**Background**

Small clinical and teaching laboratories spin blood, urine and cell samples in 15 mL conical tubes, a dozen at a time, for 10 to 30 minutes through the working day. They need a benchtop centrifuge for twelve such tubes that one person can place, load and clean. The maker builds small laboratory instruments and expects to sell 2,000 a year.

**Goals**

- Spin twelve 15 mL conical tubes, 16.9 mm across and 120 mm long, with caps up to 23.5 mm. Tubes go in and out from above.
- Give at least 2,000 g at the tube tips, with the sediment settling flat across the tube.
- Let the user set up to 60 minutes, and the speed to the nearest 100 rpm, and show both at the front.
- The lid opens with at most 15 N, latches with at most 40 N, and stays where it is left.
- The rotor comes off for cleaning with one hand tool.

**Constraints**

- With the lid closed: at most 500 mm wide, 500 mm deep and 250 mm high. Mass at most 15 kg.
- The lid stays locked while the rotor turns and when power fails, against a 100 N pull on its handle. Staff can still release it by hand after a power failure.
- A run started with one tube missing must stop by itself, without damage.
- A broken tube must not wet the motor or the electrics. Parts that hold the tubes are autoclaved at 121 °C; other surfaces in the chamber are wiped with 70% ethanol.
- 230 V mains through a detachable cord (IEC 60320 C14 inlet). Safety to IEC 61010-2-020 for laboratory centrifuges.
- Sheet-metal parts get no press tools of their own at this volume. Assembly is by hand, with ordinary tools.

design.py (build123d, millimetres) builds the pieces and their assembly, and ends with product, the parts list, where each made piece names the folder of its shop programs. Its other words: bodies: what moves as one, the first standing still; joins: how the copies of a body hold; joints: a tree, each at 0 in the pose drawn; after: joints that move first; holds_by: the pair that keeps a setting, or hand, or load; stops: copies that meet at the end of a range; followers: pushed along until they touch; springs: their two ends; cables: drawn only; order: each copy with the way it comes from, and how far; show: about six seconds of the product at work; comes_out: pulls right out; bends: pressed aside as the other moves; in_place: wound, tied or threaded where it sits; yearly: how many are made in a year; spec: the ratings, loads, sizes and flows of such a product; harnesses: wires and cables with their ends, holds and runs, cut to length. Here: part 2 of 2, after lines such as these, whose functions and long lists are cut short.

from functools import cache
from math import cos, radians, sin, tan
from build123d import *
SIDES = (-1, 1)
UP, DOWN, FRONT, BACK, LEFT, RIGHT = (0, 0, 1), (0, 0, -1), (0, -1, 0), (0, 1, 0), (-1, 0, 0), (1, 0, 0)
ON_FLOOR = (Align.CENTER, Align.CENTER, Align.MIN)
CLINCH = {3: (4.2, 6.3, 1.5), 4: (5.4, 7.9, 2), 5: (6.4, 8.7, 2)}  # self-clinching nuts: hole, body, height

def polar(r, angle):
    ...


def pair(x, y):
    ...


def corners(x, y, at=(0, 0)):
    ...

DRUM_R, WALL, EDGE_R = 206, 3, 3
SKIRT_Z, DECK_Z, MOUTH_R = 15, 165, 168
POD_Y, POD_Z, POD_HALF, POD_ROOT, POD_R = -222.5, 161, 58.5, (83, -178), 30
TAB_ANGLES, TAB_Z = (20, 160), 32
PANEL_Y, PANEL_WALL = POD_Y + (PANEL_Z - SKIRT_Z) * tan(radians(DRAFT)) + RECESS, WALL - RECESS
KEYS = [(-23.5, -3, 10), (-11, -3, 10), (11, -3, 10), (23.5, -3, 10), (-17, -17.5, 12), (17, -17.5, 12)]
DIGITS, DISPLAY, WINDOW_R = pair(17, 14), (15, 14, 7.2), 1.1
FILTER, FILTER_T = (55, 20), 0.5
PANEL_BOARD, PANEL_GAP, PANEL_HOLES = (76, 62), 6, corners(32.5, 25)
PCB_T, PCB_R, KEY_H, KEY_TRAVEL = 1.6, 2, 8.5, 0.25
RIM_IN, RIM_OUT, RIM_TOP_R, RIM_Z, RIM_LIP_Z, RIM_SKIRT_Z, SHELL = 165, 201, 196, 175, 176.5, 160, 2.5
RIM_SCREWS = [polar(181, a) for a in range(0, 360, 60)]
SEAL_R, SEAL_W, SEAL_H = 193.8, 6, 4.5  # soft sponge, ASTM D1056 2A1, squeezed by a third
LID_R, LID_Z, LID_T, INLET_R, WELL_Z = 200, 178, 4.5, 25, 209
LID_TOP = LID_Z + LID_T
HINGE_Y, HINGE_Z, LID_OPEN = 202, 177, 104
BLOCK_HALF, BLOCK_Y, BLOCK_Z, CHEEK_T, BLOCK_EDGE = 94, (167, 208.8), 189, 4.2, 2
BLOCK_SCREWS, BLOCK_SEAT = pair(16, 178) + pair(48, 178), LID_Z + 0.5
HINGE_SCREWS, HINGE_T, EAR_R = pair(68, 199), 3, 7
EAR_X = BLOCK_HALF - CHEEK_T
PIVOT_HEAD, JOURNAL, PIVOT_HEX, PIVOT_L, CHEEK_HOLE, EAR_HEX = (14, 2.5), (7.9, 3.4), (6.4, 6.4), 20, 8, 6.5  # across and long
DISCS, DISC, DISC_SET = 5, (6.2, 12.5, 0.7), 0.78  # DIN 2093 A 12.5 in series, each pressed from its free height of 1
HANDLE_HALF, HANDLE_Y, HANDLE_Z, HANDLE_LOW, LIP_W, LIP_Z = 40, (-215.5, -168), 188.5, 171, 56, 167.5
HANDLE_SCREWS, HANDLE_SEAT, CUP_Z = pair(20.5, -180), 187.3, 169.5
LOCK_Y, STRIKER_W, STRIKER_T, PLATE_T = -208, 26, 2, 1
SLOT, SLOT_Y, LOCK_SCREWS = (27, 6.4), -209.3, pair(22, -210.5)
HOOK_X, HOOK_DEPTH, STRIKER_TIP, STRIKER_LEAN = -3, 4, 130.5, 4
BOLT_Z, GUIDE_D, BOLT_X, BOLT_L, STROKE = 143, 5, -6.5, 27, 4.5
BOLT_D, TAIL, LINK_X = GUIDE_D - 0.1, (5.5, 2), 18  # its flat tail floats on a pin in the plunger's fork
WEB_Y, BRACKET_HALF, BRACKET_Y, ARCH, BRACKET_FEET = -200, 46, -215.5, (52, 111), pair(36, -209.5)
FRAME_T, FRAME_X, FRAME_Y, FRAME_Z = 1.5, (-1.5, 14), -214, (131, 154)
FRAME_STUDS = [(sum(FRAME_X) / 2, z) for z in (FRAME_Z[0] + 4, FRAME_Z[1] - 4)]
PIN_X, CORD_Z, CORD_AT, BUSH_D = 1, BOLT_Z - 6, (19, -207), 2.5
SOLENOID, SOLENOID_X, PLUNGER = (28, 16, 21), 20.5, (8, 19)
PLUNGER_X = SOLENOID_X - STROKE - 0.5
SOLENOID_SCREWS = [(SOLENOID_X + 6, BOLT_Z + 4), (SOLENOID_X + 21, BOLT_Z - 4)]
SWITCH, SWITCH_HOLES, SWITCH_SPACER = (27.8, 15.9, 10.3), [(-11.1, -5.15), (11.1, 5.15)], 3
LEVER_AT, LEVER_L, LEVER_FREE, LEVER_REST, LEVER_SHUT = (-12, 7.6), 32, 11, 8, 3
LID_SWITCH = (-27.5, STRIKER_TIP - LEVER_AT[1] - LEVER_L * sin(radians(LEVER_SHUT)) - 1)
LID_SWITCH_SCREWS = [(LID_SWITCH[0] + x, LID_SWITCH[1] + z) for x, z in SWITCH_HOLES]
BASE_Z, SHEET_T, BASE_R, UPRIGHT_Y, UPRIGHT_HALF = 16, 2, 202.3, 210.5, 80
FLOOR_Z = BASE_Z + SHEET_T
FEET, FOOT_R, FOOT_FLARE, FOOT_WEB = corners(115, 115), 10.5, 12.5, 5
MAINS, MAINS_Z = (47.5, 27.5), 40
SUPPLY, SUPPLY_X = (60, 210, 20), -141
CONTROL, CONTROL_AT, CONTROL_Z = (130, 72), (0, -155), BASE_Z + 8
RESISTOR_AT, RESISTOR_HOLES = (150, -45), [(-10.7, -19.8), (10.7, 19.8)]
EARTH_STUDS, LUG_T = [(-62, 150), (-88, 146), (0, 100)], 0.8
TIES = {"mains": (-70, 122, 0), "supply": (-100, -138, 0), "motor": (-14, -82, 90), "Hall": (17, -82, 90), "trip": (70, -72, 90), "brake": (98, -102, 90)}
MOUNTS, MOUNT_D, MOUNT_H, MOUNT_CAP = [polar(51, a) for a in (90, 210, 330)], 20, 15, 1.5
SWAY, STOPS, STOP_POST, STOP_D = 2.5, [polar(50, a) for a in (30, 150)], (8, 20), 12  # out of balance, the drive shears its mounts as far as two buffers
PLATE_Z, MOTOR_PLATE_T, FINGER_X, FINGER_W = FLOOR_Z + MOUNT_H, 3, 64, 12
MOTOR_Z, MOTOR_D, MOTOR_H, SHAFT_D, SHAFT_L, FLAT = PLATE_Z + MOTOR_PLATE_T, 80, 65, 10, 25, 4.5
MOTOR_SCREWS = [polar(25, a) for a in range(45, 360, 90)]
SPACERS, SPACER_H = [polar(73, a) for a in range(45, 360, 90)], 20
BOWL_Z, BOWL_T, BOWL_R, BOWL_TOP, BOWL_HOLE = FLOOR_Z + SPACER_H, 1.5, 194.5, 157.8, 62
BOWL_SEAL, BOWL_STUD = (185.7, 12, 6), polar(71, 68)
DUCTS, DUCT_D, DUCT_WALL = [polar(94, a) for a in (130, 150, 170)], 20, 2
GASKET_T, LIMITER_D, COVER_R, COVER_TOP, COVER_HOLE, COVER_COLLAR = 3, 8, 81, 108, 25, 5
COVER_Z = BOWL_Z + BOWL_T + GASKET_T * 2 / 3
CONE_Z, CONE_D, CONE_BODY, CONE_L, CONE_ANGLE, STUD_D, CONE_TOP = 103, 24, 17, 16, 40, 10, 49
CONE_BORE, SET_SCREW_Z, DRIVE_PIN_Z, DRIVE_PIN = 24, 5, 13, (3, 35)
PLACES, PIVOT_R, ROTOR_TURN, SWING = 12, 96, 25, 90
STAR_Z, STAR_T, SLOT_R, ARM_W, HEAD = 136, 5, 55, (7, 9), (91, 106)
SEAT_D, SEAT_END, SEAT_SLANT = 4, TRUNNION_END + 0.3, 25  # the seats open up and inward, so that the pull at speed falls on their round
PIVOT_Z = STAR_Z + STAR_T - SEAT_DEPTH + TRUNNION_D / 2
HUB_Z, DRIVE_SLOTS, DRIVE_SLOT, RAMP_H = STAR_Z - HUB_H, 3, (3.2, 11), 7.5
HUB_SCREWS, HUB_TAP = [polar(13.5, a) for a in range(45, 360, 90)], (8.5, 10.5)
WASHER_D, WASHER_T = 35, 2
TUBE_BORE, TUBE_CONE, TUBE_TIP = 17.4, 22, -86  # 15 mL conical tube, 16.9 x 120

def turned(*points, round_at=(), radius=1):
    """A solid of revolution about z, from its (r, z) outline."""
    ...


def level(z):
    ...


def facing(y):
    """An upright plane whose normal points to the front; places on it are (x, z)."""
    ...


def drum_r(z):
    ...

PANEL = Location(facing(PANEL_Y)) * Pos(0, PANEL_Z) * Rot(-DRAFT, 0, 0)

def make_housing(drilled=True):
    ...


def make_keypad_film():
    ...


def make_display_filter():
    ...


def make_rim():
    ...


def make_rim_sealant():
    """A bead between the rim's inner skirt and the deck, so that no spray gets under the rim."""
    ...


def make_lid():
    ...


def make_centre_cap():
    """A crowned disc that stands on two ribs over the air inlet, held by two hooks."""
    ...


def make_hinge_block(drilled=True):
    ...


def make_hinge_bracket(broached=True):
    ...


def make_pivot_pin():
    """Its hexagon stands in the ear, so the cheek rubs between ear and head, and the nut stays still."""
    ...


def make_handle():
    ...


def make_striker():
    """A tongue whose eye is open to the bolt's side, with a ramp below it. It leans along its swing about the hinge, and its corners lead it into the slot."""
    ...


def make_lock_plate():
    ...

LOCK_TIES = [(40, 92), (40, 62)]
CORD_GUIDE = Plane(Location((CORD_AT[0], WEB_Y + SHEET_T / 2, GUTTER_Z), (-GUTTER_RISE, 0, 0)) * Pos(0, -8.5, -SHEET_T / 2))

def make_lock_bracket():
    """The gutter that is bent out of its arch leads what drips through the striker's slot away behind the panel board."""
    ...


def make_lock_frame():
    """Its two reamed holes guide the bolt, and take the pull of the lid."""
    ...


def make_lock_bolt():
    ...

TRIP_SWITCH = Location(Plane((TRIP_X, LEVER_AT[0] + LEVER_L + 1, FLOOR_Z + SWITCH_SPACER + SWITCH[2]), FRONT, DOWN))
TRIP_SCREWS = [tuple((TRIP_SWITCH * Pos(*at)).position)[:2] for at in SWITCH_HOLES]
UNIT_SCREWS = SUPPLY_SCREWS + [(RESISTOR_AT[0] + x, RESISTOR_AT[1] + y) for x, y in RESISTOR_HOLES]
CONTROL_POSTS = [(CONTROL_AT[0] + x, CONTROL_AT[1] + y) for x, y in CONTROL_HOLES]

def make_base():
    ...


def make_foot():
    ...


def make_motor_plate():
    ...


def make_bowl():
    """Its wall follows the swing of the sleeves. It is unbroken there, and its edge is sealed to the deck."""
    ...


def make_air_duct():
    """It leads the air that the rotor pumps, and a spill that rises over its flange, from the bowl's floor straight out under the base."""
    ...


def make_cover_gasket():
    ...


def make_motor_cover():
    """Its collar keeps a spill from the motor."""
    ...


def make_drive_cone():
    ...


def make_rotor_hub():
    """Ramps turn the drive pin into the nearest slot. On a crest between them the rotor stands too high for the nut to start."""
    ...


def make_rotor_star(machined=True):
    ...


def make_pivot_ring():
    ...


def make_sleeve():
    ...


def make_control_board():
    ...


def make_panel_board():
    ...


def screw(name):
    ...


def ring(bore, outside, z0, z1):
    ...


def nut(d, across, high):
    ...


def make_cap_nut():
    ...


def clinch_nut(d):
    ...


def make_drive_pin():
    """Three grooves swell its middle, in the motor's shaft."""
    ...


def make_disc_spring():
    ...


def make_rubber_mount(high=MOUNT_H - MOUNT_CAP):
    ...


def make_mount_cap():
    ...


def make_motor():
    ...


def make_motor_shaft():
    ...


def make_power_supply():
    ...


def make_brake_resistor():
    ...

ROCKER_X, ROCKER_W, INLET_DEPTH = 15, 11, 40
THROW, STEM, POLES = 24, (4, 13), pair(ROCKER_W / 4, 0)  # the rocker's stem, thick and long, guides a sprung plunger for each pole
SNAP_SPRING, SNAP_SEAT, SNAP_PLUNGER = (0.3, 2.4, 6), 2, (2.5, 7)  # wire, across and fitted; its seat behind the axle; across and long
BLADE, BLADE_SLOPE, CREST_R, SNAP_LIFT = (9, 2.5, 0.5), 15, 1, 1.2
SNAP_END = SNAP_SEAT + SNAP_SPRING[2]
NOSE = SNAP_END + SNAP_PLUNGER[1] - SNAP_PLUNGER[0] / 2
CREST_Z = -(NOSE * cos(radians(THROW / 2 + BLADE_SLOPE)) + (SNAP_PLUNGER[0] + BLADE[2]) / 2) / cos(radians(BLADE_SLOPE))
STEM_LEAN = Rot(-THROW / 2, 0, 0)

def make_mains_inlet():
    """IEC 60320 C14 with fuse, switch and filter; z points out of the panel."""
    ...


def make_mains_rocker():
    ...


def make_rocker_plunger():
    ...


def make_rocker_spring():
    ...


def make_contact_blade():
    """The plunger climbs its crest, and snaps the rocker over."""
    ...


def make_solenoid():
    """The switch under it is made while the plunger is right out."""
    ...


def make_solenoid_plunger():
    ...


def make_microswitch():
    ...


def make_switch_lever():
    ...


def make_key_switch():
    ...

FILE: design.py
def make_display():
    with BuildPart() as p:
        Box(*DISPLAY, align=ON_FLOOR)
        with BuildSketch(level(DISPLAY[2])), Locations(*pair(3.7, 0)):
            with Locations((0, -4.2), (0, 0), (0, 4.2)):
                Rectangle(3, 0.8)
            with Locations(*corners(2.1, 2.1)):
                Rectangle(0.8, 3.2)
        extrude(amount=-0.2, mode=Mode.SUBTRACT)
    return p.part


def make_lid_seal():
    mid, flat = SEAL_R - SEAL_W / 2, 1.5
    return turned((SEAL_R - SEAL_W, 0), (SEAL_R, 0), (SEAL_R, flat), (mid + 0.8, flat), (mid + 0.4, SEAL_H), (mid - 0.4, SEAL_H), (mid - 0.8, flat), (SEAL_R - SEAL_W, flat))


def make_cord_bush():
    return turned((0.8, -SHEET_T), (BUSH_D / 2, -SHEET_T), (BUSH_D / 2, 0), (2.2, 0), (2.2, 0.6), (0.8, 0.6), round_at=(5,), radius=0.5)


def make_release_plug():
    return turned((0, -1.2), (5.5, -1.2), (5.5, 0), (3.95, 0), (3.95, SHEET_T), (4.4, SHEET_T), (3.3, 5), (0, 5))


def toward(way, x, y, z):
    """The place of a screw, nut or pin whose own z points along way."""
    return Location(Plane((x, y, z), z_dir=way))


ROTOR = Rot(0, 0, ROTOR_TURN)
HOLDERS = [ROTOR * Rot(0, 0, k * 360 / PLACES) * Pos(PIVOT_R, 0, PIVOT_Z) for k in range(PLACES)]
PANEL_PCB = PANEL * Pos(0, 0, -PANEL_WALL - PANEL_GAP - PCB_T)
PIVOTS = [Location(Plane((0, HINGE_Y, HINGE_Z), BACK, (s, 0, 0))) for s in SIDES]
LID_SWITCH_AT = Location(facing(WEB_Y - SWITCH_SPACER)) * Pos(*LID_SWITCH)
LEVERS = [place * Pos(*LEVER_AT, SWITCH[2] / 2) * Rot(0, 0, a) for place, a in ((TRIP_SWITCH, LEVER_REST), (LID_SWITCH_AT, LEVER_SHUT))]
MAINS_AT = Location(Plane((0, UPRIGHT_Y, MAINS_Z), LEFT, BACK))
ROCKER_AT = MAINS_AT * Pos(ROCKER_X, 0)
STEM_BORES = [ROCKER_AT * STEM_LEAN * Pos(*at) for at in POLES]
SPRING_X = (PIN_X + 2, FRAME_X[1] - FRAME_T)
NUT_Z = STAR_Z + STAR_T + WASHER_T
# Machine screws and the set screw have a nylon locking patch: they are listed plain
SCREWS = {"Foot screw": "ISO7045 M4x10", "Motor screw": "ISO7380 M5x10", "Spacer screw": "ISO7380 M5x10", "Cover screw": "ISO7380 M5x12", "Unit screw": "ISO7045 M3x6",
          "Board screw": "ISO7045 M3x6", "Switch screw": "ISO7380 M3x18", "Lock screw": "ISO7380 M3x5", "Bracket screw": "ISO7045 M4x6", "Tab screw": "ISO7380 M4x8",
          "Rim screw": "TAPPING 2.9x9.5", "Plate screw": "ISO7380 M3x8", "Hinge screw": "ISO7380 M5x12", "Panel screw": "ISO10642 M2.5x16", "Block screw": "ISO7380 M4x8",
          "Handle screw": "ISO7380 M4x16", "Hub screw": "ISO10642 M3x12"}


def screws(name, way, places):
    return [toward(way, *at) * screw(SCREWS[name]) for at in places]


def at_z(places, z):
    return [(x, y, z) for x, y in places]


def at_y(places, y):
    return [(x, y, z) for x, z in places]


if __name__ == "__main__":
    foot, mount, pivot_ring, sleeve = make_foot(), make_rubber_mount(), make_pivot_ring(), make_sleeve()
    switch_seats = [toward(UP, *at, FLOOR_Z) for at in TRIP_SCREWS] + [toward(FRONT, *at) for at in at_y(LID_SWITCH_SCREWS, WEB_Y)]
    assembly = Compound(children=[
        Location() * make_base(),  # Base-1
        *[Pos(*at) * foot for at in FEET],  # Foot
        *[Pos(*at, BASE_Z - FOOT_WEB - 0.8) * ring(4.3, 9, 0, 0.8) for at in FEET],  # Foot washer
        *screws("Foot screw", DOWN, at_z(FEET, BASE_Z - FOOT_WEB - 0.8)),  # Foot screw
        *[toward(DOWN, *at) * clinch_nut(3) for at in at_z(UNIT_SCREWS, BASE_Z) + at_z(LOCK_SCREWS, POD_Z - WALL - SHEET_T)],  # Clinch nut M3
        *[Pos(*at) * clinch_nut(4) for at in at_z(FEET, FLOOR_Z) + at_z(BRACKET_FEET, FLOOR_Z + SHEET_T)],  # Clinch nut M4
        *[Rot(0, 0, a) * toward(LEFT, BASE_R - SHEET_T, 0, TAB_Z) * clinch_nut(4) for a in TAB_ANGLES],  # Clinch nut M4
        *[toward(DOWN, *at, DECK_Z - WALL - SHEET_T) * clinch_nut(5) for at in HINGE_SCREWS],  # Clinch nut M5
        *[Pos(*at, BASE_Z) * ring(3, 4.2, 0, 8) for at in CONTROL_POSTS],  # Control standoff
        *[place * ring(0, 4, 0, 10) for place in [*(Pos(*at, BASE_Z) for at in EARTH_STUDS), toward(DOWN, *BOWL_STUD, BOWL_Z + BOWL_T)]],  # Earth stud
        *[Pos(*at, FLOOR_Z + lugs * LUG_T) * nut(4, 7, 5) for at, lugs in zip(EARTH_STUDS, (1, 1, 2))],  # Earth nut
        toward(DOWN, *BOWL_STUD, BOWL_Z - LUG_T) * nut(4, 7, 5),  # Earth nut-4
        *[Pos(*at, FLOOR_Z) * mount for at in MOUNTS],  # Rubber mount
        *[toward(DOWN, *at, PLATE_Z) * make_mount_cap() for at in MOUNTS],  # Mount cap
        *[toward(way, *at, z) * nut(5, 8, 6.2) for way, z in ((DOWN, BASE_Z), (UP, MOTOR_Z)) for at in MOUNTS],  # Mount nut
        *[Pos(*at, FLOOR_Z) * ring(5, STOP_POST[0], 0, STOP_POST[1]) for at in STOPS],  # Stop post
        *[Pos(*at, FLOOR_Z) * ring(STOP_POST[0] - 0.5, STOP_D, 0, STOP_POST[1]) for at in STOPS],  # Stop sleeve
        Location() * make_motor_plate(),  # Motor plate-1
        Pos(0, 0, MOTOR_Z) * make_motor(),  # Motor-1
        ROTOR * Pos(0, 0, MOTOR_Z) * make_motor_shaft(),  # Motor shaft-1
        *screws("Motor screw", DOWN, at_z(MOTOR_SCREWS, PLATE_Z)),  # Motor screw
        ROTOR * Pos(0, 0, CONE_Z) * make_drive_cone(),  # Drive cone-1
        ROTOR * toward(RIGHT, FLAT + 6, 0, CONE_Z + SET_SCREW_Z) * ring(0, 5, -6, 0),  # Set screw-1
        ROTOR * toward(RIGHT, 0, 0, CONE_Z + DRIVE_PIN_Z) * make_drive_pin(),  # Drive pin-1
        Pos(SUPPLY_X, 0, FLOOR_Z) * make_power_supply(),  # Power supply-1
        Pos(*RESISTOR_AT, FLOOR_Z) * make_brake_resistor(),  # Brake resistor-1
        *screws("Unit screw", UP, at_z(UNIT_SCREWS, FLOOR_Z + 2)),  # Unit screw
        MAINS_AT * make_mains_inlet(),  # Mains inlet-1
        ROCKER_AT * make_mains_rocker(),  # Mains rocker-1
        *[bore * Pos(0, 0, -SNAP_END) * make_rocker_spring() for bore in STEM_BORES],  # Rocker spring
        *[bore * Pos(0, 0, -NOSE) * make_rocker_plunger() for bore in STEM_BORES],  # Rocker plunger
        *[ROCKER_AT * Pos(*at, CREST_Z) * make_contact_blade() for at in POLES],  # Contact blade
        Pos(*CONTROL_AT, CONTROL_Z) * make_control_board(),  # Control board-1
        *screws("Board screw", UP, at_z(CONTROL_POSTS, CONTROL_Z + PCB_T)),  # Board screw
        *[place * make_microswitch() for place in (TRIP_SWITCH, LID_SWITCH_AT)],  # Microswitch
        *[place * make_switch_lever() for place in LEVERS],  # Switch lever
        *[seat * toward(DOWN, 0, 0, -SHEET_T) * screw(SCREWS["Switch screw"]) for seat in switch_seats],  # Switch screw
        *[seat * ring(3.2, 6, 0, SWITCH_SPACER) for seat in switch_seats],  # Switch spacer
        *[seat * Pos(0, 0, SWITCH_SPACER + SWITCH[2]) * nut(3, 5.5, 2.4) for seat in switch_seats],  # Switch nut
        Location() * make_lock_bracket(),  # Lock bracket-1
        *screws("Bracket screw", DOWN, at_z(BRACKET_FEET, BASE_Z)),  # Bracket screw
        Location() * make_lock_frame(),  # Lock frame-1
        toward(RIGHT, FRAME_X[1], LOCK_Y, CORD_Z) * make_cord_bush(),  # Cord bush-1
        Location(CORD_GUIDE.offset(SHEET_T)) * make_cord_bush(),  # Cord bush-2
        *[toward(FRONT, *at) * ring(0, 3, 0, 6) for at in at_y(FRAME_STUDS, WEB_Y + SHEET_T)],  # Frame stud
        *[toward(FRONT, *at) * nut(3, 5.5, 2.4) for at in at_y(FRAME_STUDS, WEB_Y - FRAME_T)],  # Frame nut
        *screws("Lock screw", BACK, at_y(SOLENOID_SCREWS, WEB_Y + SHEET_T)),  # Lock screw
        Pos(SOLENOID_X, LOCK_Y, BOLT_Z) * make_solenoid(),  # Solenoid-1
        Pos(PLUNGER_X, LOCK_Y, BOLT_Z) * Rot(0, 90, 0) * make_solenoid_plunger(),  # Solenoid plunger-1
        Pos(LINK_X, LOCK_Y, BOLT_Z) * ring(0.9, 1.54, -3, 3),  # Link pin-1
        Pos(BOLT_X, LOCK_Y, BOLT_Z) * Rot(0, 90, 0) * make_lock_bolt(),  # Lock bolt-1
        Pos(PIN_X, LOCK_Y, CORD_Z) * ring(1.2, 2.04, 0, 10),  # Bolt pin-1
        toward(RIGHT, PIN_X + 1, LOCK_Y, BOLT_Z) * ring(5.3, 10, 0, 1),  # Bolt washer-1
        toward(RIGHT, SPRING_X[0], LOCK_Y, BOLT_Z) * ring(6, 7, 0, SPRING_X[1] - SPRING_X[0]),  # Bolt spring-1
        Pos(*CORD_AT, BASE_Z) * make_release_plug(),  # Release plug-1
        *[PANEL * Pos(*at) * screw(SCREWS["Panel screw"]) for at in PANEL_HOLES],  # Panel screw
        *[PANEL_PCB * Pos(*at, PCB_T) * nut(2.5, 5, PANEL_GAP) for at in PANEL_HOLES],  # Panel standoff
        PANEL_PCB * make_panel_board(),  # Panel board-1
        *[PANEL_PCB * toward(DOWN, *at, 0) * nut(2.5, 5, 2) for at in PANEL_HOLES],  # Panel nut
        *[PANEL_PCB * Pos(*at, PCB_T) * make_display() for at in DIGITS],  # Display
        *[PANEL_PCB * Pos(x, y, PCB_T) * make_key_switch() for x, y, _ in KEYS],  # Key switch
        *[PANEL_PCB * Pos(x, y, PCB_T) * ring(0, 3.5, 1, KEY_H) for x, y, _ in KEYS],  # Key stem
        *[Pos(*at, FLOOR_Z) * nut(5, 8, SPACER_H) for at in SPACERS],  # Spacer
        *screws("Spacer screw", DOWN, at_z(SPACERS + STOPS, BASE_Z)),  # Spacer screw
        Location() * make_bowl(),  # Bowl-1
        *[Pos(*at) * make_air_duct() for at in DUCTS],  # Air duct
        Pos(0, 0, BOWL_Z + BOWL_T) * make_cover_gasket(),  # Cover gasket-1
        Location() * make_motor_cover(),  # Motor cover-1
        *[Pos(*at) * ring(5.3, LIMITER_D, BOWL_Z + BOWL_T, COVER_Z + SHELL) for at in SPACERS],  # Limiter
        *[Pos(*at, COVER_Z + SHELL) * ring(5.3, 12, 0, 1) for at in SPACERS],  # Sealing washer
        *screws("Cover screw", UP, at_z(SPACERS, COVER_Z + SHELL + 1)),  # Cover screw
        Location() * make_housing(),  # Housing-1
        *[Rot(0, 0, a) * toward(RIGHT, drum_r(TAB_Z), 0, TAB_Z) * screw(SCREWS["Tab screw"]) for a in TAB_ANGLES],  # Tab screw
        Location() * make_rim(),  # Rim-1
        *screws("Rim screw", DOWN, at_z(RIM_SCREWS, DECK_Z - WALL)),  # Rim screw
        Location() * make_rim_sealant(),  # Rim sealant-1
        Pos(0, 0, RIM_Z) * make_lid_seal(),  # Lid seal-1
        Pos(0, 0, DECK_Z - WALL) * ring(2 * BOWL_SEAL[0], 2 * sum(BOWL_SEAL[:2]), -BOWL_SEAL[2], 0),  # Bowl seal-1
        PANEL * Pos(0, DIGITS[0][1], -FILTER_T) * make_display_filter(),  # Display filter-1
        PANEL * make_keypad_film(),  # Keypad film-1
        Pos(0, 0, POD_Z) * make_lock_plate(),  # Lock plate-1
        *screws("Plate screw", UP, at_z(LOCK_SCREWS, POD_Z + PLATE_T)),  # Plate screw
        Location() * make_hinge_bracket(),  # Hinge bracket-1
        *screws("Hinge screw", UP, at_z(HINGE_SCREWS, DECK_Z + HINGE_T)),  # Hinge screw
        ROTOR * Pos(0, 0, HUB_Z) * make_rotor_hub(),  # Rotor hub-1
        ROTOR * Pos(0, 0, STAR_Z) * make_rotor_star(),  # Rotor star-1
        *[ROTOR * Pos(*at, STAR_Z + STAR_T) * screw(SCREWS["Hub screw"]) for at in HUB_SCREWS],  # Hub screw
        Pos(0, 0, STAR_Z + STAR_T) * ring(10.5, WASHER_D, 0, WASHER_T),  # Rotor washer-1
        Pos(0, 0, NUT_Z) * make_cap_nut(),  # Rotor nut-1
        *[place * pivot_ring for place in HOLDERS],  # Pivot ring
        *[place * sleeve for place in HOLDERS],  # Sleeve
        Location() * make_lid(),  # Lid-1
        Location() * make_centre_cap(),  # Centre cap-1
        Location() * make_hinge_block(),  # Hinge block-1
        *[toward(DOWN, *at, LID_TOP) * ring(4, 5, -4, 0) for at in BLOCK_SCREWS],  # Insert
        *screws("Block screw", DOWN, at_z(BLOCK_SCREWS, BLOCK_SEAT)),  # Block screw
        *[place * Pos(0, 0, BLOCK_HALF - 0.03) * make_pivot_pin() for place in PIVOTS],  # Pivot pin
        *[place * toward(UP if k % 2 else DOWN, 0, 0, EAR_X - HINGE_T - (k + k % 2) * DISC_SET) * make_disc_spring() for k in range(DISCS) for place in PIVOTS],  # Disc spring
        *[place * toward(DOWN, 0, 0, EAR_X - HINGE_T - DISCS * DISC_SET) * nut(6, 10, 7) for place in PIVOTS],  # Pivot nut
        Location() * make_striker(),  # Striker-1
        Location() * make_handle(),  # Handle-1
        *screws("Handle screw", UP, at_z(HANDLE_SCREWS, HANDLE_SEAT)),  # Handle screw
        *[toward(DOWN, *at, LID_Z) * ring(4.3, 9, 0, 0.8) for at in HANDLE_SCREWS],  # Handle washer
        *[toward(DOWN, *at, LID_Z - 0.8) * nut(4, 7, 5) for at in HANDLE_SCREWS],  # Handle nut
    ])


def made(folder, material, finish, **more):
    return {"folder": folder, "material": material, "finish": finish, **more}


def thread(male, d, pitch, start, end):
    return {"male": male, "d": d, "pitch": pitch, "from": list(start), "to": list(end)}


def copies(name, last, first=1):
    return [f"{name}-{k}" for k in range(first, last + 1)]


def put(names, way=UP, travel=40, **more):
    return {"put": [names] if isinstance(names, str) else names, "from": way, "travel": travel, **more}


def group(name, first, *steps):
    return {"group": name, "steps": [{"put": [first] if isinstance(first, str) else first}, *steps]}


def radial(angle):
    return (*polar(1, angle), 0)


def down(bore, depth):
    return list((bore * Pos(0, 0, -depth)).position)


def end(on, by, at, out, **more):
    return {"on": on, "by": by, "at": list(at), "out": out, **more}


def socket(ref, board="Control board-1"):
    return {"board": board, "ref": ref}


def tie(name, d):
    """On its bridge in the base, round a bundle d across."""
    x, y, angle = TIES[name]
    return {"tie": "Base-1", "at": [x, y, FLOOR_Z + d / 2], "along": radial(angle)}


def switch_tabs(copy, place, out):
    tabs = [list((place * Pos(SWITCH[0] / 2, y, SWITCH[2] / 2)).position) for y in (-3, 0, 3)]
    return end(copy, "spade 4.8", tabs[1], out, pins={"1": tabs[0], "2": tabs[2]})


def wires(first, second, size, amps, **colours):
    """Pin for pin."""
    return [[net, f"{first}.{k}", f"{second}.{k}", f"{size} {colour}", amps] for k, (net, colour) in enumerate(colours.items(), 1)]


def act(name, joint, grip, at, by, *curve):
    return {"act": name, "joint": joint, "from": curve[0][0], "to": curve[-1][0], "grip": grip, "at": list(at), "hold": "Housing-1", "by": by, "curve": curve, "source": "worked"}


def harness(name, ends, holds, runs, leads, after="Mains inlet-1"):
    return {"name": name, "after": after, "ends": ends, "holds": holds, "runs": runs, "wires": leads}


def earth(name, stud, layer, out, far, *way):
    """A lead from one of the base's studs."""
    lug = end(f"Earth stud-{stud}", "ring M4", (*EARTH_STUDS[stud - 1], FLOOR_Z + layer * LUG_T), out, row=UP)
    return harness(name, {"stud": lug, "far": far}, {}, [["stud", *way, "far"]], wires("stud", "far", "0.75 mm2", 0, PE="green-yellow"))


BLACK, STEEL, STAINLESS = "#1c1c1e plastic", "galvanised steel DX51D", "stainless steel 304"
MOTOR = "brushless motor 48 V 250 W 4000 rpm with Hall sensors and earth lead, 80 x 65, shaft 10 with flat and cross hole"
MOUNT = "anti-vibration mount 20 x 15, high-damping rubber 40 Shore A, steel studs M5"
INLET = "mains inlet IEC C14 250 V 4 A with fuse T3.15A, two-pole rocker switch 5 N and filter, snap-in (its springs: wire 0.3, free length 8, 8 active coils, 1.1 N/mm)"
COIL = "pull solenoid 48 V 120 W pulse duty, 25 N at 4.5 mm, holds on 5 W, with forked plunger, thermal fuse and end-position switch"
TACT, V3 = "tactile switch 6 x 6 x 8.5, 1.6 N", "sealed microswitch V3 250 V 5 A with hinge lever"
FROM_BELOW = copies("Clinch nut M3", 4) + copies("Clinch nut M5", 2) + copies("Control standoff", 4) + copies("Earth stud", 3)
HOLDER_NAMES = [f"holder {k}" for k in range(1, PLACES + 1)]
NUT_TURN, ROTOR_LIFT = (CONE_Z + CONE_TOP - NUT_Z) / 1.5 * 360, CONE_Z + CONE_TOP - HUB_Z + 1
LID_UP = {"bolt": STROKE, "lid": LID_OPEN}
GRIP = (0, HANDLE_Y[0] + 3, HANDLE_Z - 3)
HINGE_FRICTION = [["Pivot pin-1", "Hinge block-1"], ["Pivot pin-2", "Hinge block-1"], ["Hinge bracket-1", "Hinge block-1"], *copies("Disc spring", 2)]  # the discs on the ears pass on the force of their stacks
SNAPS = [[f"Rocker plunger-{k}", f"Contact blade-{k}"] for k in (1, 2)]
BOLT = ["Lock bolt-1", "Bolt pin-1", "Bolt washer-1", "Link pin-1", "Solenoid plunger-1"]
KEY_TOPS, KEY_WAY = [list((PANEL_PCB * Pos(x, y, PCB_T + KEY_H)).position) for x, y, _ in KEYS], list(-Plane(PANEL).z_dir)
STAR_GRIP = (*polar(HEAD[1], ROTOR_TURN + 180 / PLACES), STAR_Z + STAR_T / 2)
TAB_Y, BLOCK_AT, LOW = UPRIGHT_Y - INLET_DEPTH, SUPPLY[1] / 2 - 3, FLOOR_Z + 7

HARNESSES = [
    harness("Mains", {"inlet": end("Mains inlet-1", "spade 4.8", (6, TAB_Y, MAINS_Z), FRONT, pitch=12, row=LEFT),
                      "supply": end("Power supply-1", "ferrule", (SUPPLY_X + 5, BLOCK_AT, LOW), BACK, pitch=10, row=LEFT)},
            {"tie": tie("mains", 4)}, [["inlet", 110, [0, 135, 30], [-25, 122, 23], "tie", 90, [-95, 128, 24], [-126, 132, 26], "supply"]],
            wires("inlet", "supply", "0.75 mm2", 1.5, L="brown", N="blue")),
    earth("Earth", 1, 0, RIGHT, end("Mains inlet-1", "spade 4.8", (-12, TAB_Y, MAINS_Z), FRONT), 60, [-20, 144, 33]),
    earth("Supply earth", 2, 0, LEFT, end("Power supply-1", "ferrule", (SUPPLY_X - 10, BLOCK_AT, LOW), BACK), 80, [-120, 146, 23], [-146, 128, LOW]),
    earth("Motor earth", 3, 0, LEFT, end("Motor-1", "lead", (*polar(MOTOR_D / 2, 118), MOTOR_Z + 14), radial(118)), 110, [-32, 88, 21], [-29, 60, 23], [-25, 47, 38]),
    earth("Bowl earth", 3, 1, RIGHT, end("Earth stud-4", "ring M4", (*BOWL_STUD, BOWL_Z), RIGHT, row=DOWN), 120, [55, 108, 22], [82, 90, 24], [65, 68, 30]),
    harness("48 V", {"supply": end("Power supply-1", "ferrule", (SUPPLY_X, -BLOCK_AT, LOW), FRONT, pitch=10, row=RIGHT), "board": socket("J1")},
            {"tie": tie("supply", 4.2)}, [["supply", 65, [-133, -132, 24], "tie", 85, [-78, -150, 38], [-66, -163, 57], "board"]],
            wires("supply", "board", "AWG18", 6.3, **{"+48V": "red", "GND": "black"})),
    harness("Motor", {"motor": end("Motor-1", "lead", (*polar(MOTOR_D / 2, 250), MOTOR_Z + 14), radial(250)), "board": socket("J2")},
            {"tie": tie("motor", 5)}, [["motor", 65, [-16, -51, 38], [-14, -62, 23], "tie", 36, "board"]],
            wires("motor", "board", "AWG18", 6.3, U="yellow", V="red", W="black")),
    harness("Hall sensors", {"motor": end("Motor-1", "lead", (*polar(MOTOR_D / 2, 290), MOTOR_Z + 14), radial(290)), "board": socket("J3")},
            {"tie": tie("Hall", 2.6)}, [["motor", 65, [17, -50, 38], [17, -62, 22], "tie", 38, "board"]],
            wires("motor", "board", "AWG26", 0.02, **{"+5V": "red", "HALL_U": "blue", "HALL_V": "green", "HALL_W": "white", "GND": "black"})),
    harness("Imbalance", {"switch": switch_tabs("Microswitch-1", TRIP_SWITCH, FRONT), "board": socket("J4")},
            {"tie": tie("trip", 2.6)}, [["switch", 75, "tie", 60, [55, -95, 24], "board"]], wires("switch", "board", "AWG22", 0.01, TRIP="white", GND="black")),
    harness("Brake", {**{name: end("Brake resistor-1", "solder", (RESISTOR_AT[0] - 1.2, RESISTOR_AT[1] + y, FLOOR_Z + 9), LEFT) for name, y in (("near", -33), ("far", 33))},
                      "board": socket("J5")},
            {"tie": tie("brake", 3.4)}, [["board", 105, [68, -160, 55], [90, -135, 30], "tie", 70, [112, -80, 24], "near"], ["tie", 130, [105, -50, 22], [125, -15, 25], "far"]],
            [["VM", "board.1", "near.1", "AWG20 silicone red", 5.2], ["BRAKE", "board.4", "far.1", "AWG20 silicone black", 5.2]]),
    # These two are long enough to be unplugged with the housing lifted off
    harness("Lock", {"board": socket("J7"), "switch": switch_tabs("Microswitch-2", LID_SWITCH_AT, RIGHT),
                     "coil": end("Solenoid-1", "lead", (SOLENOID_X + 23, LOCK_Y, BOLT_Z - SOLENOID[2] / 2), DOWN)},
            {name: {"tie": "Lock bracket-1", "at": [x + 3.5, WEB_Y - 3, z], "along": UP} for name, (x, z) in zip(("upper", "lower"), LOCK_TIES)},
            [{"via": ["board", 200, [40, -182, 54], [65, -178, 68], [105, -155, 62], [108, -160, 42], [66, -190, 36], [52, -201, 38], "lower"], "cover": "ties"},
             ["lower", 31, "upper", 43, "coil"], ["upper", 70, [40, -204, 112], [26, -203, 120], "switch"]],
            [["GND", "board.1", "coil.3", "AWG22 black", 0.01], ["SHOT", "board.2", "coil.4", "AWG22 grey", 0.01], ["SHOT", "board.3", "switch.1", "AWG22 grey", 0.01],
             ["LID", "board.4", "switch.2", "AWG22 white", 0.01], ["COIL", "board.6", "coil.2", "AWG22 blue", 2.5], ["VM", "board.7", "coil.1", "AWG22 red", 2.5]], "Bolt pin-1"),
    harness("Panel", {"board": socket("J6"), "panel": socket("J1", "Panel board-1")}, {},
            [{"via": ["board", 230, [8, -176, 50], [-20, -170, 56], [-70, -168, 74], [-85, -170, 84], [-60, -182, 76], [-20, -184, 64], [-3, -190, 52], "panel"], "cover": "ties"}],
            wires("board", "panel", "AWG26", 0.3, **{"+5V": "red", "GND": "black", "DATA": "white", "CLOCK": "yellow", "LOAD": "green", "KEYS": "blue"})),
]

product = {
    "name": "Benchtop swing-out centrifuge, 12 x 15 mL",
    "yearly": 2000,
    "pieces": {
        "Housing": made("housing", "PC-ABS V0", "#dedcd4 plastic"),
        "Rim": made("rim", "ABS", "#26272c plastic"),
        "Lid": made("lid", "PC", "#7f9cd6 clear"),
        "Centre cap": made("centre_cap", "ABS", BLACK),
        "Hinge block": made("hinge_block", "PA6-GF30", BLACK),
        "Hinge bracket": made("hinge_bracket", STAINLESS, "stainless steel"),
        "Pivot pin": made("pivot_pin", "stainless steel 303", "stainless steel", threads=[thread(True, 6, 1, (0, 0, -PIVOT_L), (0, 0, -PIVOT_HEX[1] - 2))]),
        "Handle": made("handle", "PA6-GF30", "#2c2c2e plastic"),
        "Striker": made("striker", STAINLESS, "stainless steel"),
        "Lock plate": made("lock_plate", "steel DC01", "black paint"),
        "Lock bracket": made("lock_bracket", STEEL, "zinc steel"),
        "Lock frame": made("lock_frame", STEEL, "zinc steel"),
        "Lock bolt": made("lock_bolt", "phosphor bronze", "bronze"),  # greased
        "Bolt spring": made("bolt_spring", STAINLESS, "stainless steel"),
        "Keypad film": made("keypad_film", "PC", "#cdced6 plastic", flexible=True),
        "Display filter": made("display_filter", "PC", "clear"),
        "Panel board": made("panel_board", "FR4", "green plastic"),
        "Control board": made("control_board", "FR4", "green plastic"),
        "Base": made("base", STEEL, "zinc steel"),
        "Foot": made("foot", "rubber NR", "black rubber"),
        "Motor plate": made("motor_plate", STEEL, "zinc steel"),
        "Bowl": made("bowl", "steel DC01", "#d2d2d2 paint"),
        "Air duct": made("air_duct", "rubber EPDM", "black rubber"),
        "Cover gasket": made("cover_gasket", "foam", "black rubber"),  # closed-cell EPDM sponge; it and both seals are drawn unsqueezed
        "Motor cover": made("motor_cover", "ABS", BLACK),
        "Drive cone": made("drive_cone", "stainless steel 303", "stainless steel"),
        "Rotor hub": made("rotor_hub", "aluminium 6061-T6", "aluminium"),
        "Rotor star": made("rotor_star", STAINLESS, "stainless steel"),
        "Pivot ring": made("pivot_ring", "stainless steel 17-4PH", "stainless steel"),
        "Sleeve": made("sleeve", "PP medical", "#5a4fc0 plastic"),
        **{name: {"bought": size} for name, size in SCREWS.items()},
        **{name: {"bought": SCREWS[name], "finish": "blackened steel"} for name in ("Handle screw", "Plate screw")},
        **{name: {"bought": size} for name, size in {
            **{f"Clinch nut M{d}": f"CLINCH M{d}" for d in CLINCH}, "Control standoff": "STANDOFF M3x8", "Panel nut": "ISO4032 M2.5", "Frame stud": "STUD M3x6",
            "Earth stud": "STUD M4x10", "Set screw": "ISO4026 M5x6", "Insert": "INSERT M4x4", "Frame nut": "ISO4032 M3", "Switch nut": "ISO4032 M3", "Earth nut": "ISO10511 M4",
            "Handle nut": "ISO10511 M4", "Mount nut": "ISO7040 M5", "Pivot nut": "ISO7040 M6", "Foot washer": "ISO7089 M4", "Handle washer": "ISO7089 M4",
            "Bolt washer": "ISO7089 M5"}.items()},
        "Disc spring": {"bought": "disc spring DIN 2093 A 12.5, 12.5 x 6.2 x 0.7, free height 1, 600 N at 0.78", "material": "stainless spring steel 301", "finish": "stainless steel"},
        "Sealing washer": {"bought": "steel washer 5.3 x 12 with bonded seal", "material": STAINLESS, "finish": "stainless steel"},
        "Limiter": {"bought": "round spacer 5.3 x 8 x 4.5", "material": STAINLESS, "finish": "stainless steel"},
        "Panel standoff": {"bought": "hexagon spacer M2.5 x 6, tapped through", "material": "brass C360", "finish": "brass", "threads": [thread(False, 2.5, 0.45, (0, 0, 0), (0, 0, PANEL_GAP))]},
        "Stop post": {"bought": "round spacer 8 x 20, tapped M5 through", "material": "steel", "finish": "zinc steel", "threads": [thread(False, 5, 0.8, (0, 0, 0), (0, 0, STOP_POST[1]))]},
        "Stop sleeve": {"bought": "rubber tube 7.5 x 12, 20 long", "material": "rubber NBR", "finish": "black rubber"},
        "Rim sealant": {"bought": "polyurethane adhesive sealant", "material": "rubber PU", "finish": "black rubber"},
        "Drive pin": {"bought": "grooved pin ISO 8742 3 x 35", "material": "stainless steel 303", "finish": "stainless steel"},

        "Link pin": {"bought": "spring pin ISO 8752 1.5 x 6", "material": "spring steel", "finish": "blackened steel"},
        "Bolt pin": {"bought": "spring pin ISO 8752 2 x 10", "material": "spring steel", "finish": "blackened steel"},
        "Cord bush": {"bought": "brass eyelet 2.5", "material": "brass C260", "finish": "brass"},
        "Switch spacer": {"bought": "round spacer 3.2 x 6 x 3", "material": "brass C360", "finish": "brass"},
        "Rotor nut": {"bought": "DIN1587 M10", "finish": "stainless steel"},
        "Rotor washer": {"bought": "wide washer 10.5 x 35 x 2, A2", "material": STAINLESS, "finish": "stainless steel"},
        "Spacer": {"bought": "hexagon spacer M5 x 20, tapped through", "material": "steel", "finish": "zinc steel", "threads": [thread(False, 5, 0.8, (0, 0, 0), (0, 0, SPACER_H))]},
        "Rubber mount": {"bought": MOUNT, "finish": "black rubber", "grams": 11, "threads": [thread(True, 5, 0.8, (0, 0, 0), (0, 0, -10))]},
        "Mount cap": {"bought": MOUNT, "material": "steel", "finish": "zinc steel", "grams": 5, "threads": [thread(True, 5, 0.8, (0, 0, 0), (0, 0, -10))]},
        "Motor": {"bought": MOTOR, "finish": "aluminium", "grams": 1700, "threads": [thread(False, 5, 0.8, (*at, 0), (*at, 10)) for at in MOTOR_SCREWS]},
        "Motor shaft": {"bought": MOTOR, "material": "steel C45", "finish": "steel"},
        "Power supply": {"bought": "enclosed power supply 230 V to 48 V 300 W, 210 x 60 x 20", "finish": "aluminium", "grams": 480},
        "Brake resistor": {"bought": "aluminium-housed resistor 10 ohm 50 W with thermal fuse 150 C 10 A", "finish": "brass", "grams": 30},
        "Mains inlet": {"bought": INLET, "finish": BLACK, "grams": 70},
        "Mains rocker": {"bought": INLET, "finish": BLACK, "grams": 1},
        "Rocker plunger": {"bought": INLET, "material": "acetal (POM)", "finish": "white plastic"},  # greased
        "Contact blade": {"bought": INLET, "material": "brass C260", "finish": "brass"},
        "Rocker spring": {"bought": INLET, "material": "spring steel", "finish": "steel"},
        "Solenoid": {"bought": COIL, "finish": "zinc steel", "grams": 55,
                     "threads": [thread(False, 3, 0.5, (x - SOLENOID_X, 8, z - BOLT_Z), (x - SOLENOID_X, 4.5, z - BOLT_Z)) for x, z in SOLENOID_SCREWS]},
        "Solenoid plunger": {"bought": COIL, "material": "steel", "finish": "steel", "grams": 6},
        "Microswitch": {"bought": V3, "finish": BLACK, "grams": 6},
        "Switch lever": {"bought": V3, "finish": "stainless steel", "grams": 0.6},
        "Key switch": {"bought": TACT, "finish": BLACK, "grams": 0.3},
        "Key stem": {"bought": TACT, "finish": BLACK, "grams": 0.1},
        "Display": {"bought": "LED display, two digits 0.36 inch, green, 2 V 10 mA", "finish": "#1d2b26 plastic", "grams": 1.5},
        "Lid seal": {"bought": "self-adhesive EPDM sponge profile 6 x 4.5 with one ridge, spliced", "material": "foam", "finish": "black rubber"},
        "Bowl seal": {"bought": "self-adhesive EPDM sponge strip 12 x 6, spliced", "material": "foam", "finish": "black rubber"},
        "Release plug": {"bought": "snap-in hole plug 8", "material": "PA6", "finish": BLACK},
    },
    "bodies": {
        "frame": ["Base-1"],
        "drive": ["Motor-1", "Motor plate-1", *copies("Motor screw", 4), *copies("Mount cap", 3), *copies("Mount nut", 6, 4)],
        "spindle": ["Motor shaft-1", "Drive cone-1", "Set screw-1", "Drive pin-1"],
        "rotor": ["Rotor hub-1", "Rotor star-1", "Rotor washer-1", *copies("Hub screw", 4)],  # the washer lies loose under the nut
        "nut": ["Rotor nut-1"],
        **{name: [f"Pivot ring-{k}", f"Sleeve-{k}"] for k, name in enumerate(HOLDER_NAMES, 1)},
        "lid": ["Lid-1", "Centre cap-1", "Hinge block-1", "Striker-1", "Handle-1", *copies("Insert", 4), *copies("Block screw", 4), *copies("Handle screw", 2),
                *copies("Handle washer", 2), *copies("Handle nut", 2)],
        "bolt": BOLT,
        "rocker": ["Mains rocker-1", *copies("Rocker spring", 2)],
        **{f"plunger {k}": [f"Rocker plunger-{k}"] for k in (1, 2)},
        "trip lever": ["Switch lever-1"],
        "lid lever": ["Switch lever-2"],
        **{f"key {k}": [f"Key stem-{k}"] for k in range(1, 7)},
    },
    "joins": [
        *[[c, "Base-1", "press"] for c in FROM_BELOW + copies("Clinch nut M4", 4) + copies("Clinch nut M4", 8, 7)],
        *[[c, "Lock bracket-1", "press"] for c in copies("Frame stud", 2) + copies("Clinch nut M3", 6, 5) + copies("Clinch nut M4", 6, 5)],
        ["Earth stud-4", "Bowl-1", "press"], ["Cord bush-1", "Lock frame-1", "crimp"], ["Cord bush-2", "Lock bracket-1", "crimp"],  # the eyelets' rolled ends are left off
        *[[c, "Hinge block-1", "press"] for c in copies("Insert", 4)],  # knurled, and melted in
        ["Drive pin-1", "Motor shaft-1", "press"], ["Bolt pin-1", "Lock bolt-1", "press"], ["Link pin-1", "Solenoid plunger-1", "press"], ["Lock bolt-1", "Link pin-1", "linked"],
        *[[f"Stop sleeve-{k}", f"Stop post-{k}", "press"] for k in (1, 2)], *[[c, "Bowl-1", "snap"] for c in copies("Air duct", 3)],
        ["Mains inlet-1", "Base-1", "snap"], ["Release plug-1", "Base-1", "snap"], ["Centre cap-1", "Lid-1", "snap"],
        *[[c, "Panel board-1", "solder"] for c in copies("Display", 2) + copies("Key switch", 6)],
        ["Rim sealant-1", "Rim-1", "glue"], ["Rim sealant-1", "Housing-1", "glue"],
        ["Keypad film-1", "Housing-1", "glue"], ["Display filter-1", "Keypad film-1", "glue"], ["Lid seal-1", "Rim-1", "glue"], ["Bowl seal-1", "Housing-1", "glue"],
        *[[f"Sleeve-{k}", f"Pivot ring-{k}", "rests"] for k in range(1, PLACES + 1)],
    ],
    "joints": [
        # On its mounts the drive sways every way, tilts, and springs back
        {"name": "sway", "type": "slide", "on": "frame", "moves": "drive", "at": [*MOUNTS[0], PLATE_Z - MOUNT_CAP], "axis": RIGHT, "range": [-SWAY, SWAY], "holds_by": "load"},
        {"name": "spin", "type": "hinge", "on": "drive", "moves": "spindle", "at": [0, 0, MOTOR_Z + MOTOR_H], "axis": UP},
        {"name": "bolt", "type": "slide", "on": "frame", "moves": "bolt", "at": [0, LOCK_Y, BOLT_Z], "axis": RIGHT, "range": [0, STROKE]},
        {"name": "lid", "type": "hinge", "on": "frame", "moves": "lid", "at": [0, HINGE_Y, HINGE_Z], "axis": LEFT, "range": [0, LID_OPEN], "after": {"bolt": STROKE},
         "holds_by": ["Pivot pin-1", "Hinge block-1"]},
        {"name": "nut", "type": "screw", "on": "spindle", "moves": "nut", "at": [0, 0, NUT_Z], "axis": UP, "pitch": 1.5, "range": [0, NUT_TURN],
         "comes_out": True, "after": LID_UP},
        {"name": "rotor", "type": "slide", "on": "spindle", "moves": "rotor", "at": [0, 0, STAR_Z], "axis": UP, "range": [0, ROTOR_LIFT], "comes_out": True, "holds_by": "hand",
         "after": {**LID_UP, "nut": NUT_TURN}},
        *[{"name": f"swing {k}", "type": "hinge", "on": "rotor", "moves": name, "at": list(place.position), "axis": radial(ROTOR_TURN + (k - 1) * 360 / PLACES - 90),
           "range": [0, SWING], "holds_by": "load"} for k, (name, place) in enumerate(zip(HOLDER_NAMES, HOLDERS), 1)],
        {"name": "mains", "type": "hinge", "on": "frame", "moves": "rocker", "at": [-ROCKER_X, UPRIGHT_Y, MAINS_Z], "axis": RIGHT, "range": [-THROW, 0], "holds_by": SNAPS[0]},
        *[{"name": f"plunger {k}", "type": "slide", "on": "rocker", "moves": f"plunger {k}", "at": down(bore, SNAP_END), "axis": list(Plane(bore).z_dir), "range": [0, SNAP_LIFT]}
          for k, bore in enumerate(STEM_BORES, 1)],
        {"name": "trip", "type": "hinge", "on": "frame", "moves": "trip lever", "at": list(LEVERS[0].position), "axis": DOWN, "range": [-LEVER_REST, LEVER_FREE - LEVER_REST]},
        {"name": "lid switch", "type": "hinge", "on": "frame", "moves": "lid lever", "at": list(LEVERS[1].position), "axis": FRONT, "range": [-LEVER_SHUT, LEVER_FREE - LEVER_SHUT]},
        *[{"name": f"key {k}", "type": "slide", "on": "frame", "moves": f"key {k}", "at": at, "axis": KEY_WAY, "range": [0, KEY_TRAVEL]} for k, at in enumerate(KEY_TOPS, 1)],
    ],
    "followers": [{"joint": "lid switch", "between": ["Switch lever-2", "Striker-1"], "toward": 1},
                  {"joint": "trip", "between": ["Switch lever-1", "Motor plate-1"], "toward": 1},
                  *[{"joint": f"plunger {k}", "between": snap, "toward": -1} for k, snap in enumerate(SNAPS, 1)]],
    "stops": [{"joint": "bolt", "at": 0, "between": ["Bolt pin-1", "Lock frame-1"]}, {"joint": "bolt", "at": STROKE, "between": ["Solenoid plunger-1", "Solenoid-1"]},
              {"joint": "lid", "at": LID_OPEN, "between": ["Hinge block-1", "Hinge bracket-1"]}, {"joint": "rotor", "at": 0, "between": ["Rotor hub-1", "Drive cone-1"]},
              *[{"joint": "sway", "at": s * SWAY, "between": ["Motor plate-1", f"Stop sleeve-{k}"]} for k, s in enumerate(SIDES, 1)],
              *[{"joint": "mains", "at": at, "between": ["Mains rocker-1", "Mains inlet-1"]} for at in (-THROW, 0)]],
    "bends": [["Lid seal-1", "Lid-1"]],  # the lid squeezes the ridge, more than it bends it
    "springs": [{"copy": "Bolt spring-1", "from": ["bolt", [SPRING_X[0], LOCK_Y, BOLT_Z]], "to": ["frame", [SPRING_X[1], LOCK_Y, BOLT_Z]]},
                *[{"copy": f"Rocker spring-{k}", "from": [f"plunger {k}", down(bore, SNAP_END)], "to": ["rocker", down(bore, SNAP_SEAT)]} for k, bore in enumerate(STEM_BORES, 1)]],
    "cables": [{"d": 1, "finish": "red plastic", "through": [  # the cord of the emergency release, knotted through the bolt's pin and to the plug
        ["bolt", [PIN_X + 1, LOCK_Y, CORD_Z], RIGHT], ["frame", [FRAME_X[1], LOCK_Y, CORD_Z], RIGHT], ["frame", [FRAME_X[1] + 1.3, LOCK_Y, CORD_Z - 3], DOWN],
        ["frame", list(CORD_GUIDE.offset(SHEET_T / 2).origin), list(-CORD_GUIDE.z_dir)], ["frame", [*CORD_AT, BASE_Z + 5], DOWN]]}],
    "harnesses": HARNESSES,
    "spec": {
        "size": [412, 440, 227], "grams": 11100, "volts": 230, "watts": 330, "rpm": 3500, "rcf": 2500,  # at the tips of the swung tubes, 182 from the axis
        # Only sleeves and rings are autoclaved; a spill also reaches rotor, bowl, cover and lid, which are wiped. The machine works at 2 to 40 C
        "mates": [["Sleeve-1", "tube 15 hole"]], "wetted": ["Sleeve-1", "Pivot ring-1"], "meets": ["water", "ethanol", "autoclave"], "range_c": [2, 121],
        "loads": [{"joint": "spin", "newton_metres": 0.6},
                  *[{"on": f"Pivot ring-{k}", "newtons": 1000, "way": radial(ROTOR_TURN + (k - 1) * 360 / PLACES), "at": list(place.position)} for k, place in enumerate(HOLDERS, 1)]],
        "acts": [
            act("switch on", "mains", "Mains rocker-1", (-ROCKER_X, UPRIGHT_Y + 6, MAINS_Z - 6), [*SNAPS, *copies("Rocker spring", 2)],
                (0, 4.7), (-3, 4.8), (-9, 4.4), (-12, 1.1), (-15, -2), (-THROW, -2.7)),
            act("key press", "key 5", "Key stem-5", KEY_TOPS[4], ["dome of the bought switch", "embossed film"], (0, 0.3), (0.15, 2.6), (0.2, 2.1), (KEY_TRAVEL, 3.5)),
            act("open lid", "lid", "Handle-1", GRIP, HINGE_FRICTION, (0, 12), (45, 10.5), (90, 7.5), (LID_OPEN, 6.5)),
            act("turn the rotor to the next place", "spin", "Rotor star-1", STAR_GRIP, ["bearings and cogging of the motor"], (0, 25), (30, 20)),
            {"act": "tube from hole", "mate": "15 ml tube", "from": 0, "to": 102, "hold": "Sleeve-1", "at": list((HOLDERS[0] * Pos(0, 0, TUBE_TIP + 115)).position),
             "curve": [[0, 0.25], [102, 0.22]], "source": "worked"},
            act("lid latch", "lid", "Handle-1", GRIP, [*HINGE_FRICTION, ["Lid seal-1", "Lid-1"], "Bolt spring-1"], (LID_OPEN, 9.5), (45, 5.3), (2, 3.9), (1.3, 6), (0.2, 7.5), (0, 32)),
            act("rotor fix", "nut", "Rotor nut-1", (0, 0, NUT_Z + 4), [["Rotor nut-1", "Rotor washer-1"], ["Rotor hub-1", "Drive cone-1"]], (NUT_TURN, 20), (25, 20), (0, 4000)),
            act("lift the rotor", "rotor", "Rotor star-1", STAR_GRIP, [], (0, 11), (ROTOR_LIFT, 11)),
        ],
    },
    "order": [
        {"put": ["Base-1"]},
        put(FROM_BELOW, DOWN, 15), put(copies("Clinch nut M4", 4)), *[put(f"Clinch nut M4-{k}", radial(a + 180)) for k, a in enumerate(TAB_ANGLES, 7)],
        put(copies("Foot", 4), DOWN), put(copies("Foot washer", 4), DOWN), put(copies("Foot screw", 4), DOWN),
        put(copies("Rubber mount", 3) + copies("Mount cap", 3)), put(copies("Mount nut", 3), DOWN),
        put(copies("Stop post", 2)), put(copies("Spacer screw", 6, 5), DOWN), put(copies("Stop sleeve", 2)),
        group("drive", ["Motor-1", "Motor shaft-1"], put("Motor plate-1", DOWN), put(copies("Motor screw", 4), DOWN), put("Drive cone-1"),
              put("Set screw-1", radial(ROTOR_TURN)), put("Drive pin-1", radial(ROTOR_TURN))),
        put("@drive"), put(copies("Mount nut", 6, 4)),
        put(["Power supply-1", "Brake resistor-1", "Control board-1"]), put(copies("Unit screw", 4) + copies("Board screw", 4)),
        put(copies("Switch spacer", 2)), put(["Microswitch-1", "Switch lever-1"]), put(copies("Switch screw", 2), DOWN), put(copies("Switch nut", 2)),
        put(["Mains inlet-1", "Mains rocker-1", *SNAPS[0], *SNAPS[1], *copies("Rocker spring", 2)], BACK, 60),
        put(copies("Earth nut", 3)), put(copies("Spacer", 4)), put(copies("Spacer screw", 4), DOWN),
        group("bowl", "Bowl-1", put("Earth stud-4"), put("Earth nut-4", DOWN)),  # the nut goes on with the lug, while the bowl is held over the base
        put("@bowl", UP, 140), put(copies("Air duct", 3), UP, 150), put("Cover gasket-1", UP, 130), put("Motor cover-1", UP, 130),
        put(copies("Limiter", 4)), put(copies("Sealing washer", 4)), put(copies("Cover screw", 4)),
        group("panel", "Panel board-1", put(copies("Display", 2), FRONT), put(copies("Key switch", 6) + copies("Key stem", 6), FRONT)),
        group("bolt", ["Solenoid-1", "Solenoid plunger-1"], put("Lock bolt-1", LEFT), put("Link pin-1")),
        group("lock", "Lock bracket-1", put(copies("Frame stud", 2), BACK), put(copies("Clinch nut M3", 6, 5), DOWN), put(copies("Clinch nut M4", 6, 5), UP, 10),
              put("Cord bush-2", list(CORD_GUIDE.z_dir), 6), put("Lock frame-1", FRONT), put("Cord bush-1", RIGHT), put(copies("Frame nut", 2), FRONT), put(copies("Switch screw", 4, 3), BACK), put(copies("Switch spacer", 4, 3), FRONT),
              put(["Microswitch-2", "Switch lever-2"], FRONT), put(copies("Switch nut", 4, 3), FRONT),
              put("Bolt spring-1", FRONT), put("Bolt washer-1", FRONT), put("@bolt", RIGHT, 60), put(copies("Lock screw", 2), BACK), put("Bolt pin-1", UP, 30)),
        group("keypad", "Keypad film-1", put("Display filter-1", BACK)),
        group("shell", "Housing-1", put(copies("Panel screw", 4), FRONT), put(copies("Panel standoff", 4), BACK), put("@panel", KEY_WAY), put(copies("Panel nut", 4), BACK), put("@keypad", FRONT),
              put("@lock", BACK, 60), put("Lock plate-1"), put(copies("Plate screw", 2)),
              put("Rim-1"), put(copies("Rim screw", 6), DOWN), {"put": ["Rim sealant-1"], "in_place": "poured"}, put("Lid seal-1"), put("Bowl seal-1", DOWN, 160)),
        put("@shell", UP, 160), *[put(f"Tab screw-{k}", radial(a)) for k, a in enumerate(TAB_ANGLES, 1)], put(copies("Bracket screw", 2), DOWN), put("Release plug-1", DOWN),
        put("Hinge bracket-1"), put(copies("Hinge screw", 2)),
        group("rotor", "Rotor hub-1", put("Rotor star-1"), put(copies("Hub screw", 4))),
        put("@rotor", UP, 80), put("Rotor washer-1"), put("Rotor nut-1"),
        *[put(f"Pivot ring-{k}", list(Plane(place * Rot(0, -SEAT_SLANT, 0)).z_dir), 30) for k, place in enumerate(HOLDERS, 1)], put(copies("Sleeve", PLACES), UP, 140),
        group("block", "Hinge block-1", put(copies("Insert", 4), DOWN)),
        group("lid", "Lid-1", put("Centre cap-1"), put("@block"), put(copies("Block screw", 4), DOWN), put("Striker-1", UP, 70), put("Handle-1"),
              put(copies("Handle screw", 2)), put(copies("Handle washer", 2), DOWN), put(copies("Handle nut", 2), DOWN)),
        put("@lid", list(Plane(Rot(STRIKER_LEAN, 0, 0)).z_dir), 70, aside={c: [STROKE, 0, 0] for c in BOLT}), put("Pivot pin-1", LEFT), put("Pivot pin-2", RIGHT),
        *[{"put": [name], "path": [[-s * (13.5 - k * DISC_SET), 0, 0], [0, 0, -1], [0, 30, 0]]} for k in range(DISCS) for s, name in zip(SIDES, copies("Disc spring", 2 * k + 2, 2 * k + 1))],
        put("Pivot nut-1", RIGHT, 10), put("Pivot nut-2", LEFT, 10),
    ],
    "show": [
        {"move": {"bolt": STROKE}, "seconds": 0.2}, {"move": {"lid": LID_OPEN}, "seconds": 1.2}, {"move": {"lid": 0}, "seconds": 1.2}, {"move": {"bolt": 0}, "seconds": 0.2},
        {"light": True, "seconds": 0.3},
        {"move": {"spin": 360, **{f"swing {k}": SWING for k in range(1, PLACES + 1)}}, "seconds": 1.2},
        {"move": {"spin": 1440}, "seconds": 1.5, "steady": True},
        {"move": {"spin": 1800, **{f"swing {k}": 0 for k in range(1, PLACES + 1)}}, "seconds": 1.2},
    ],
}
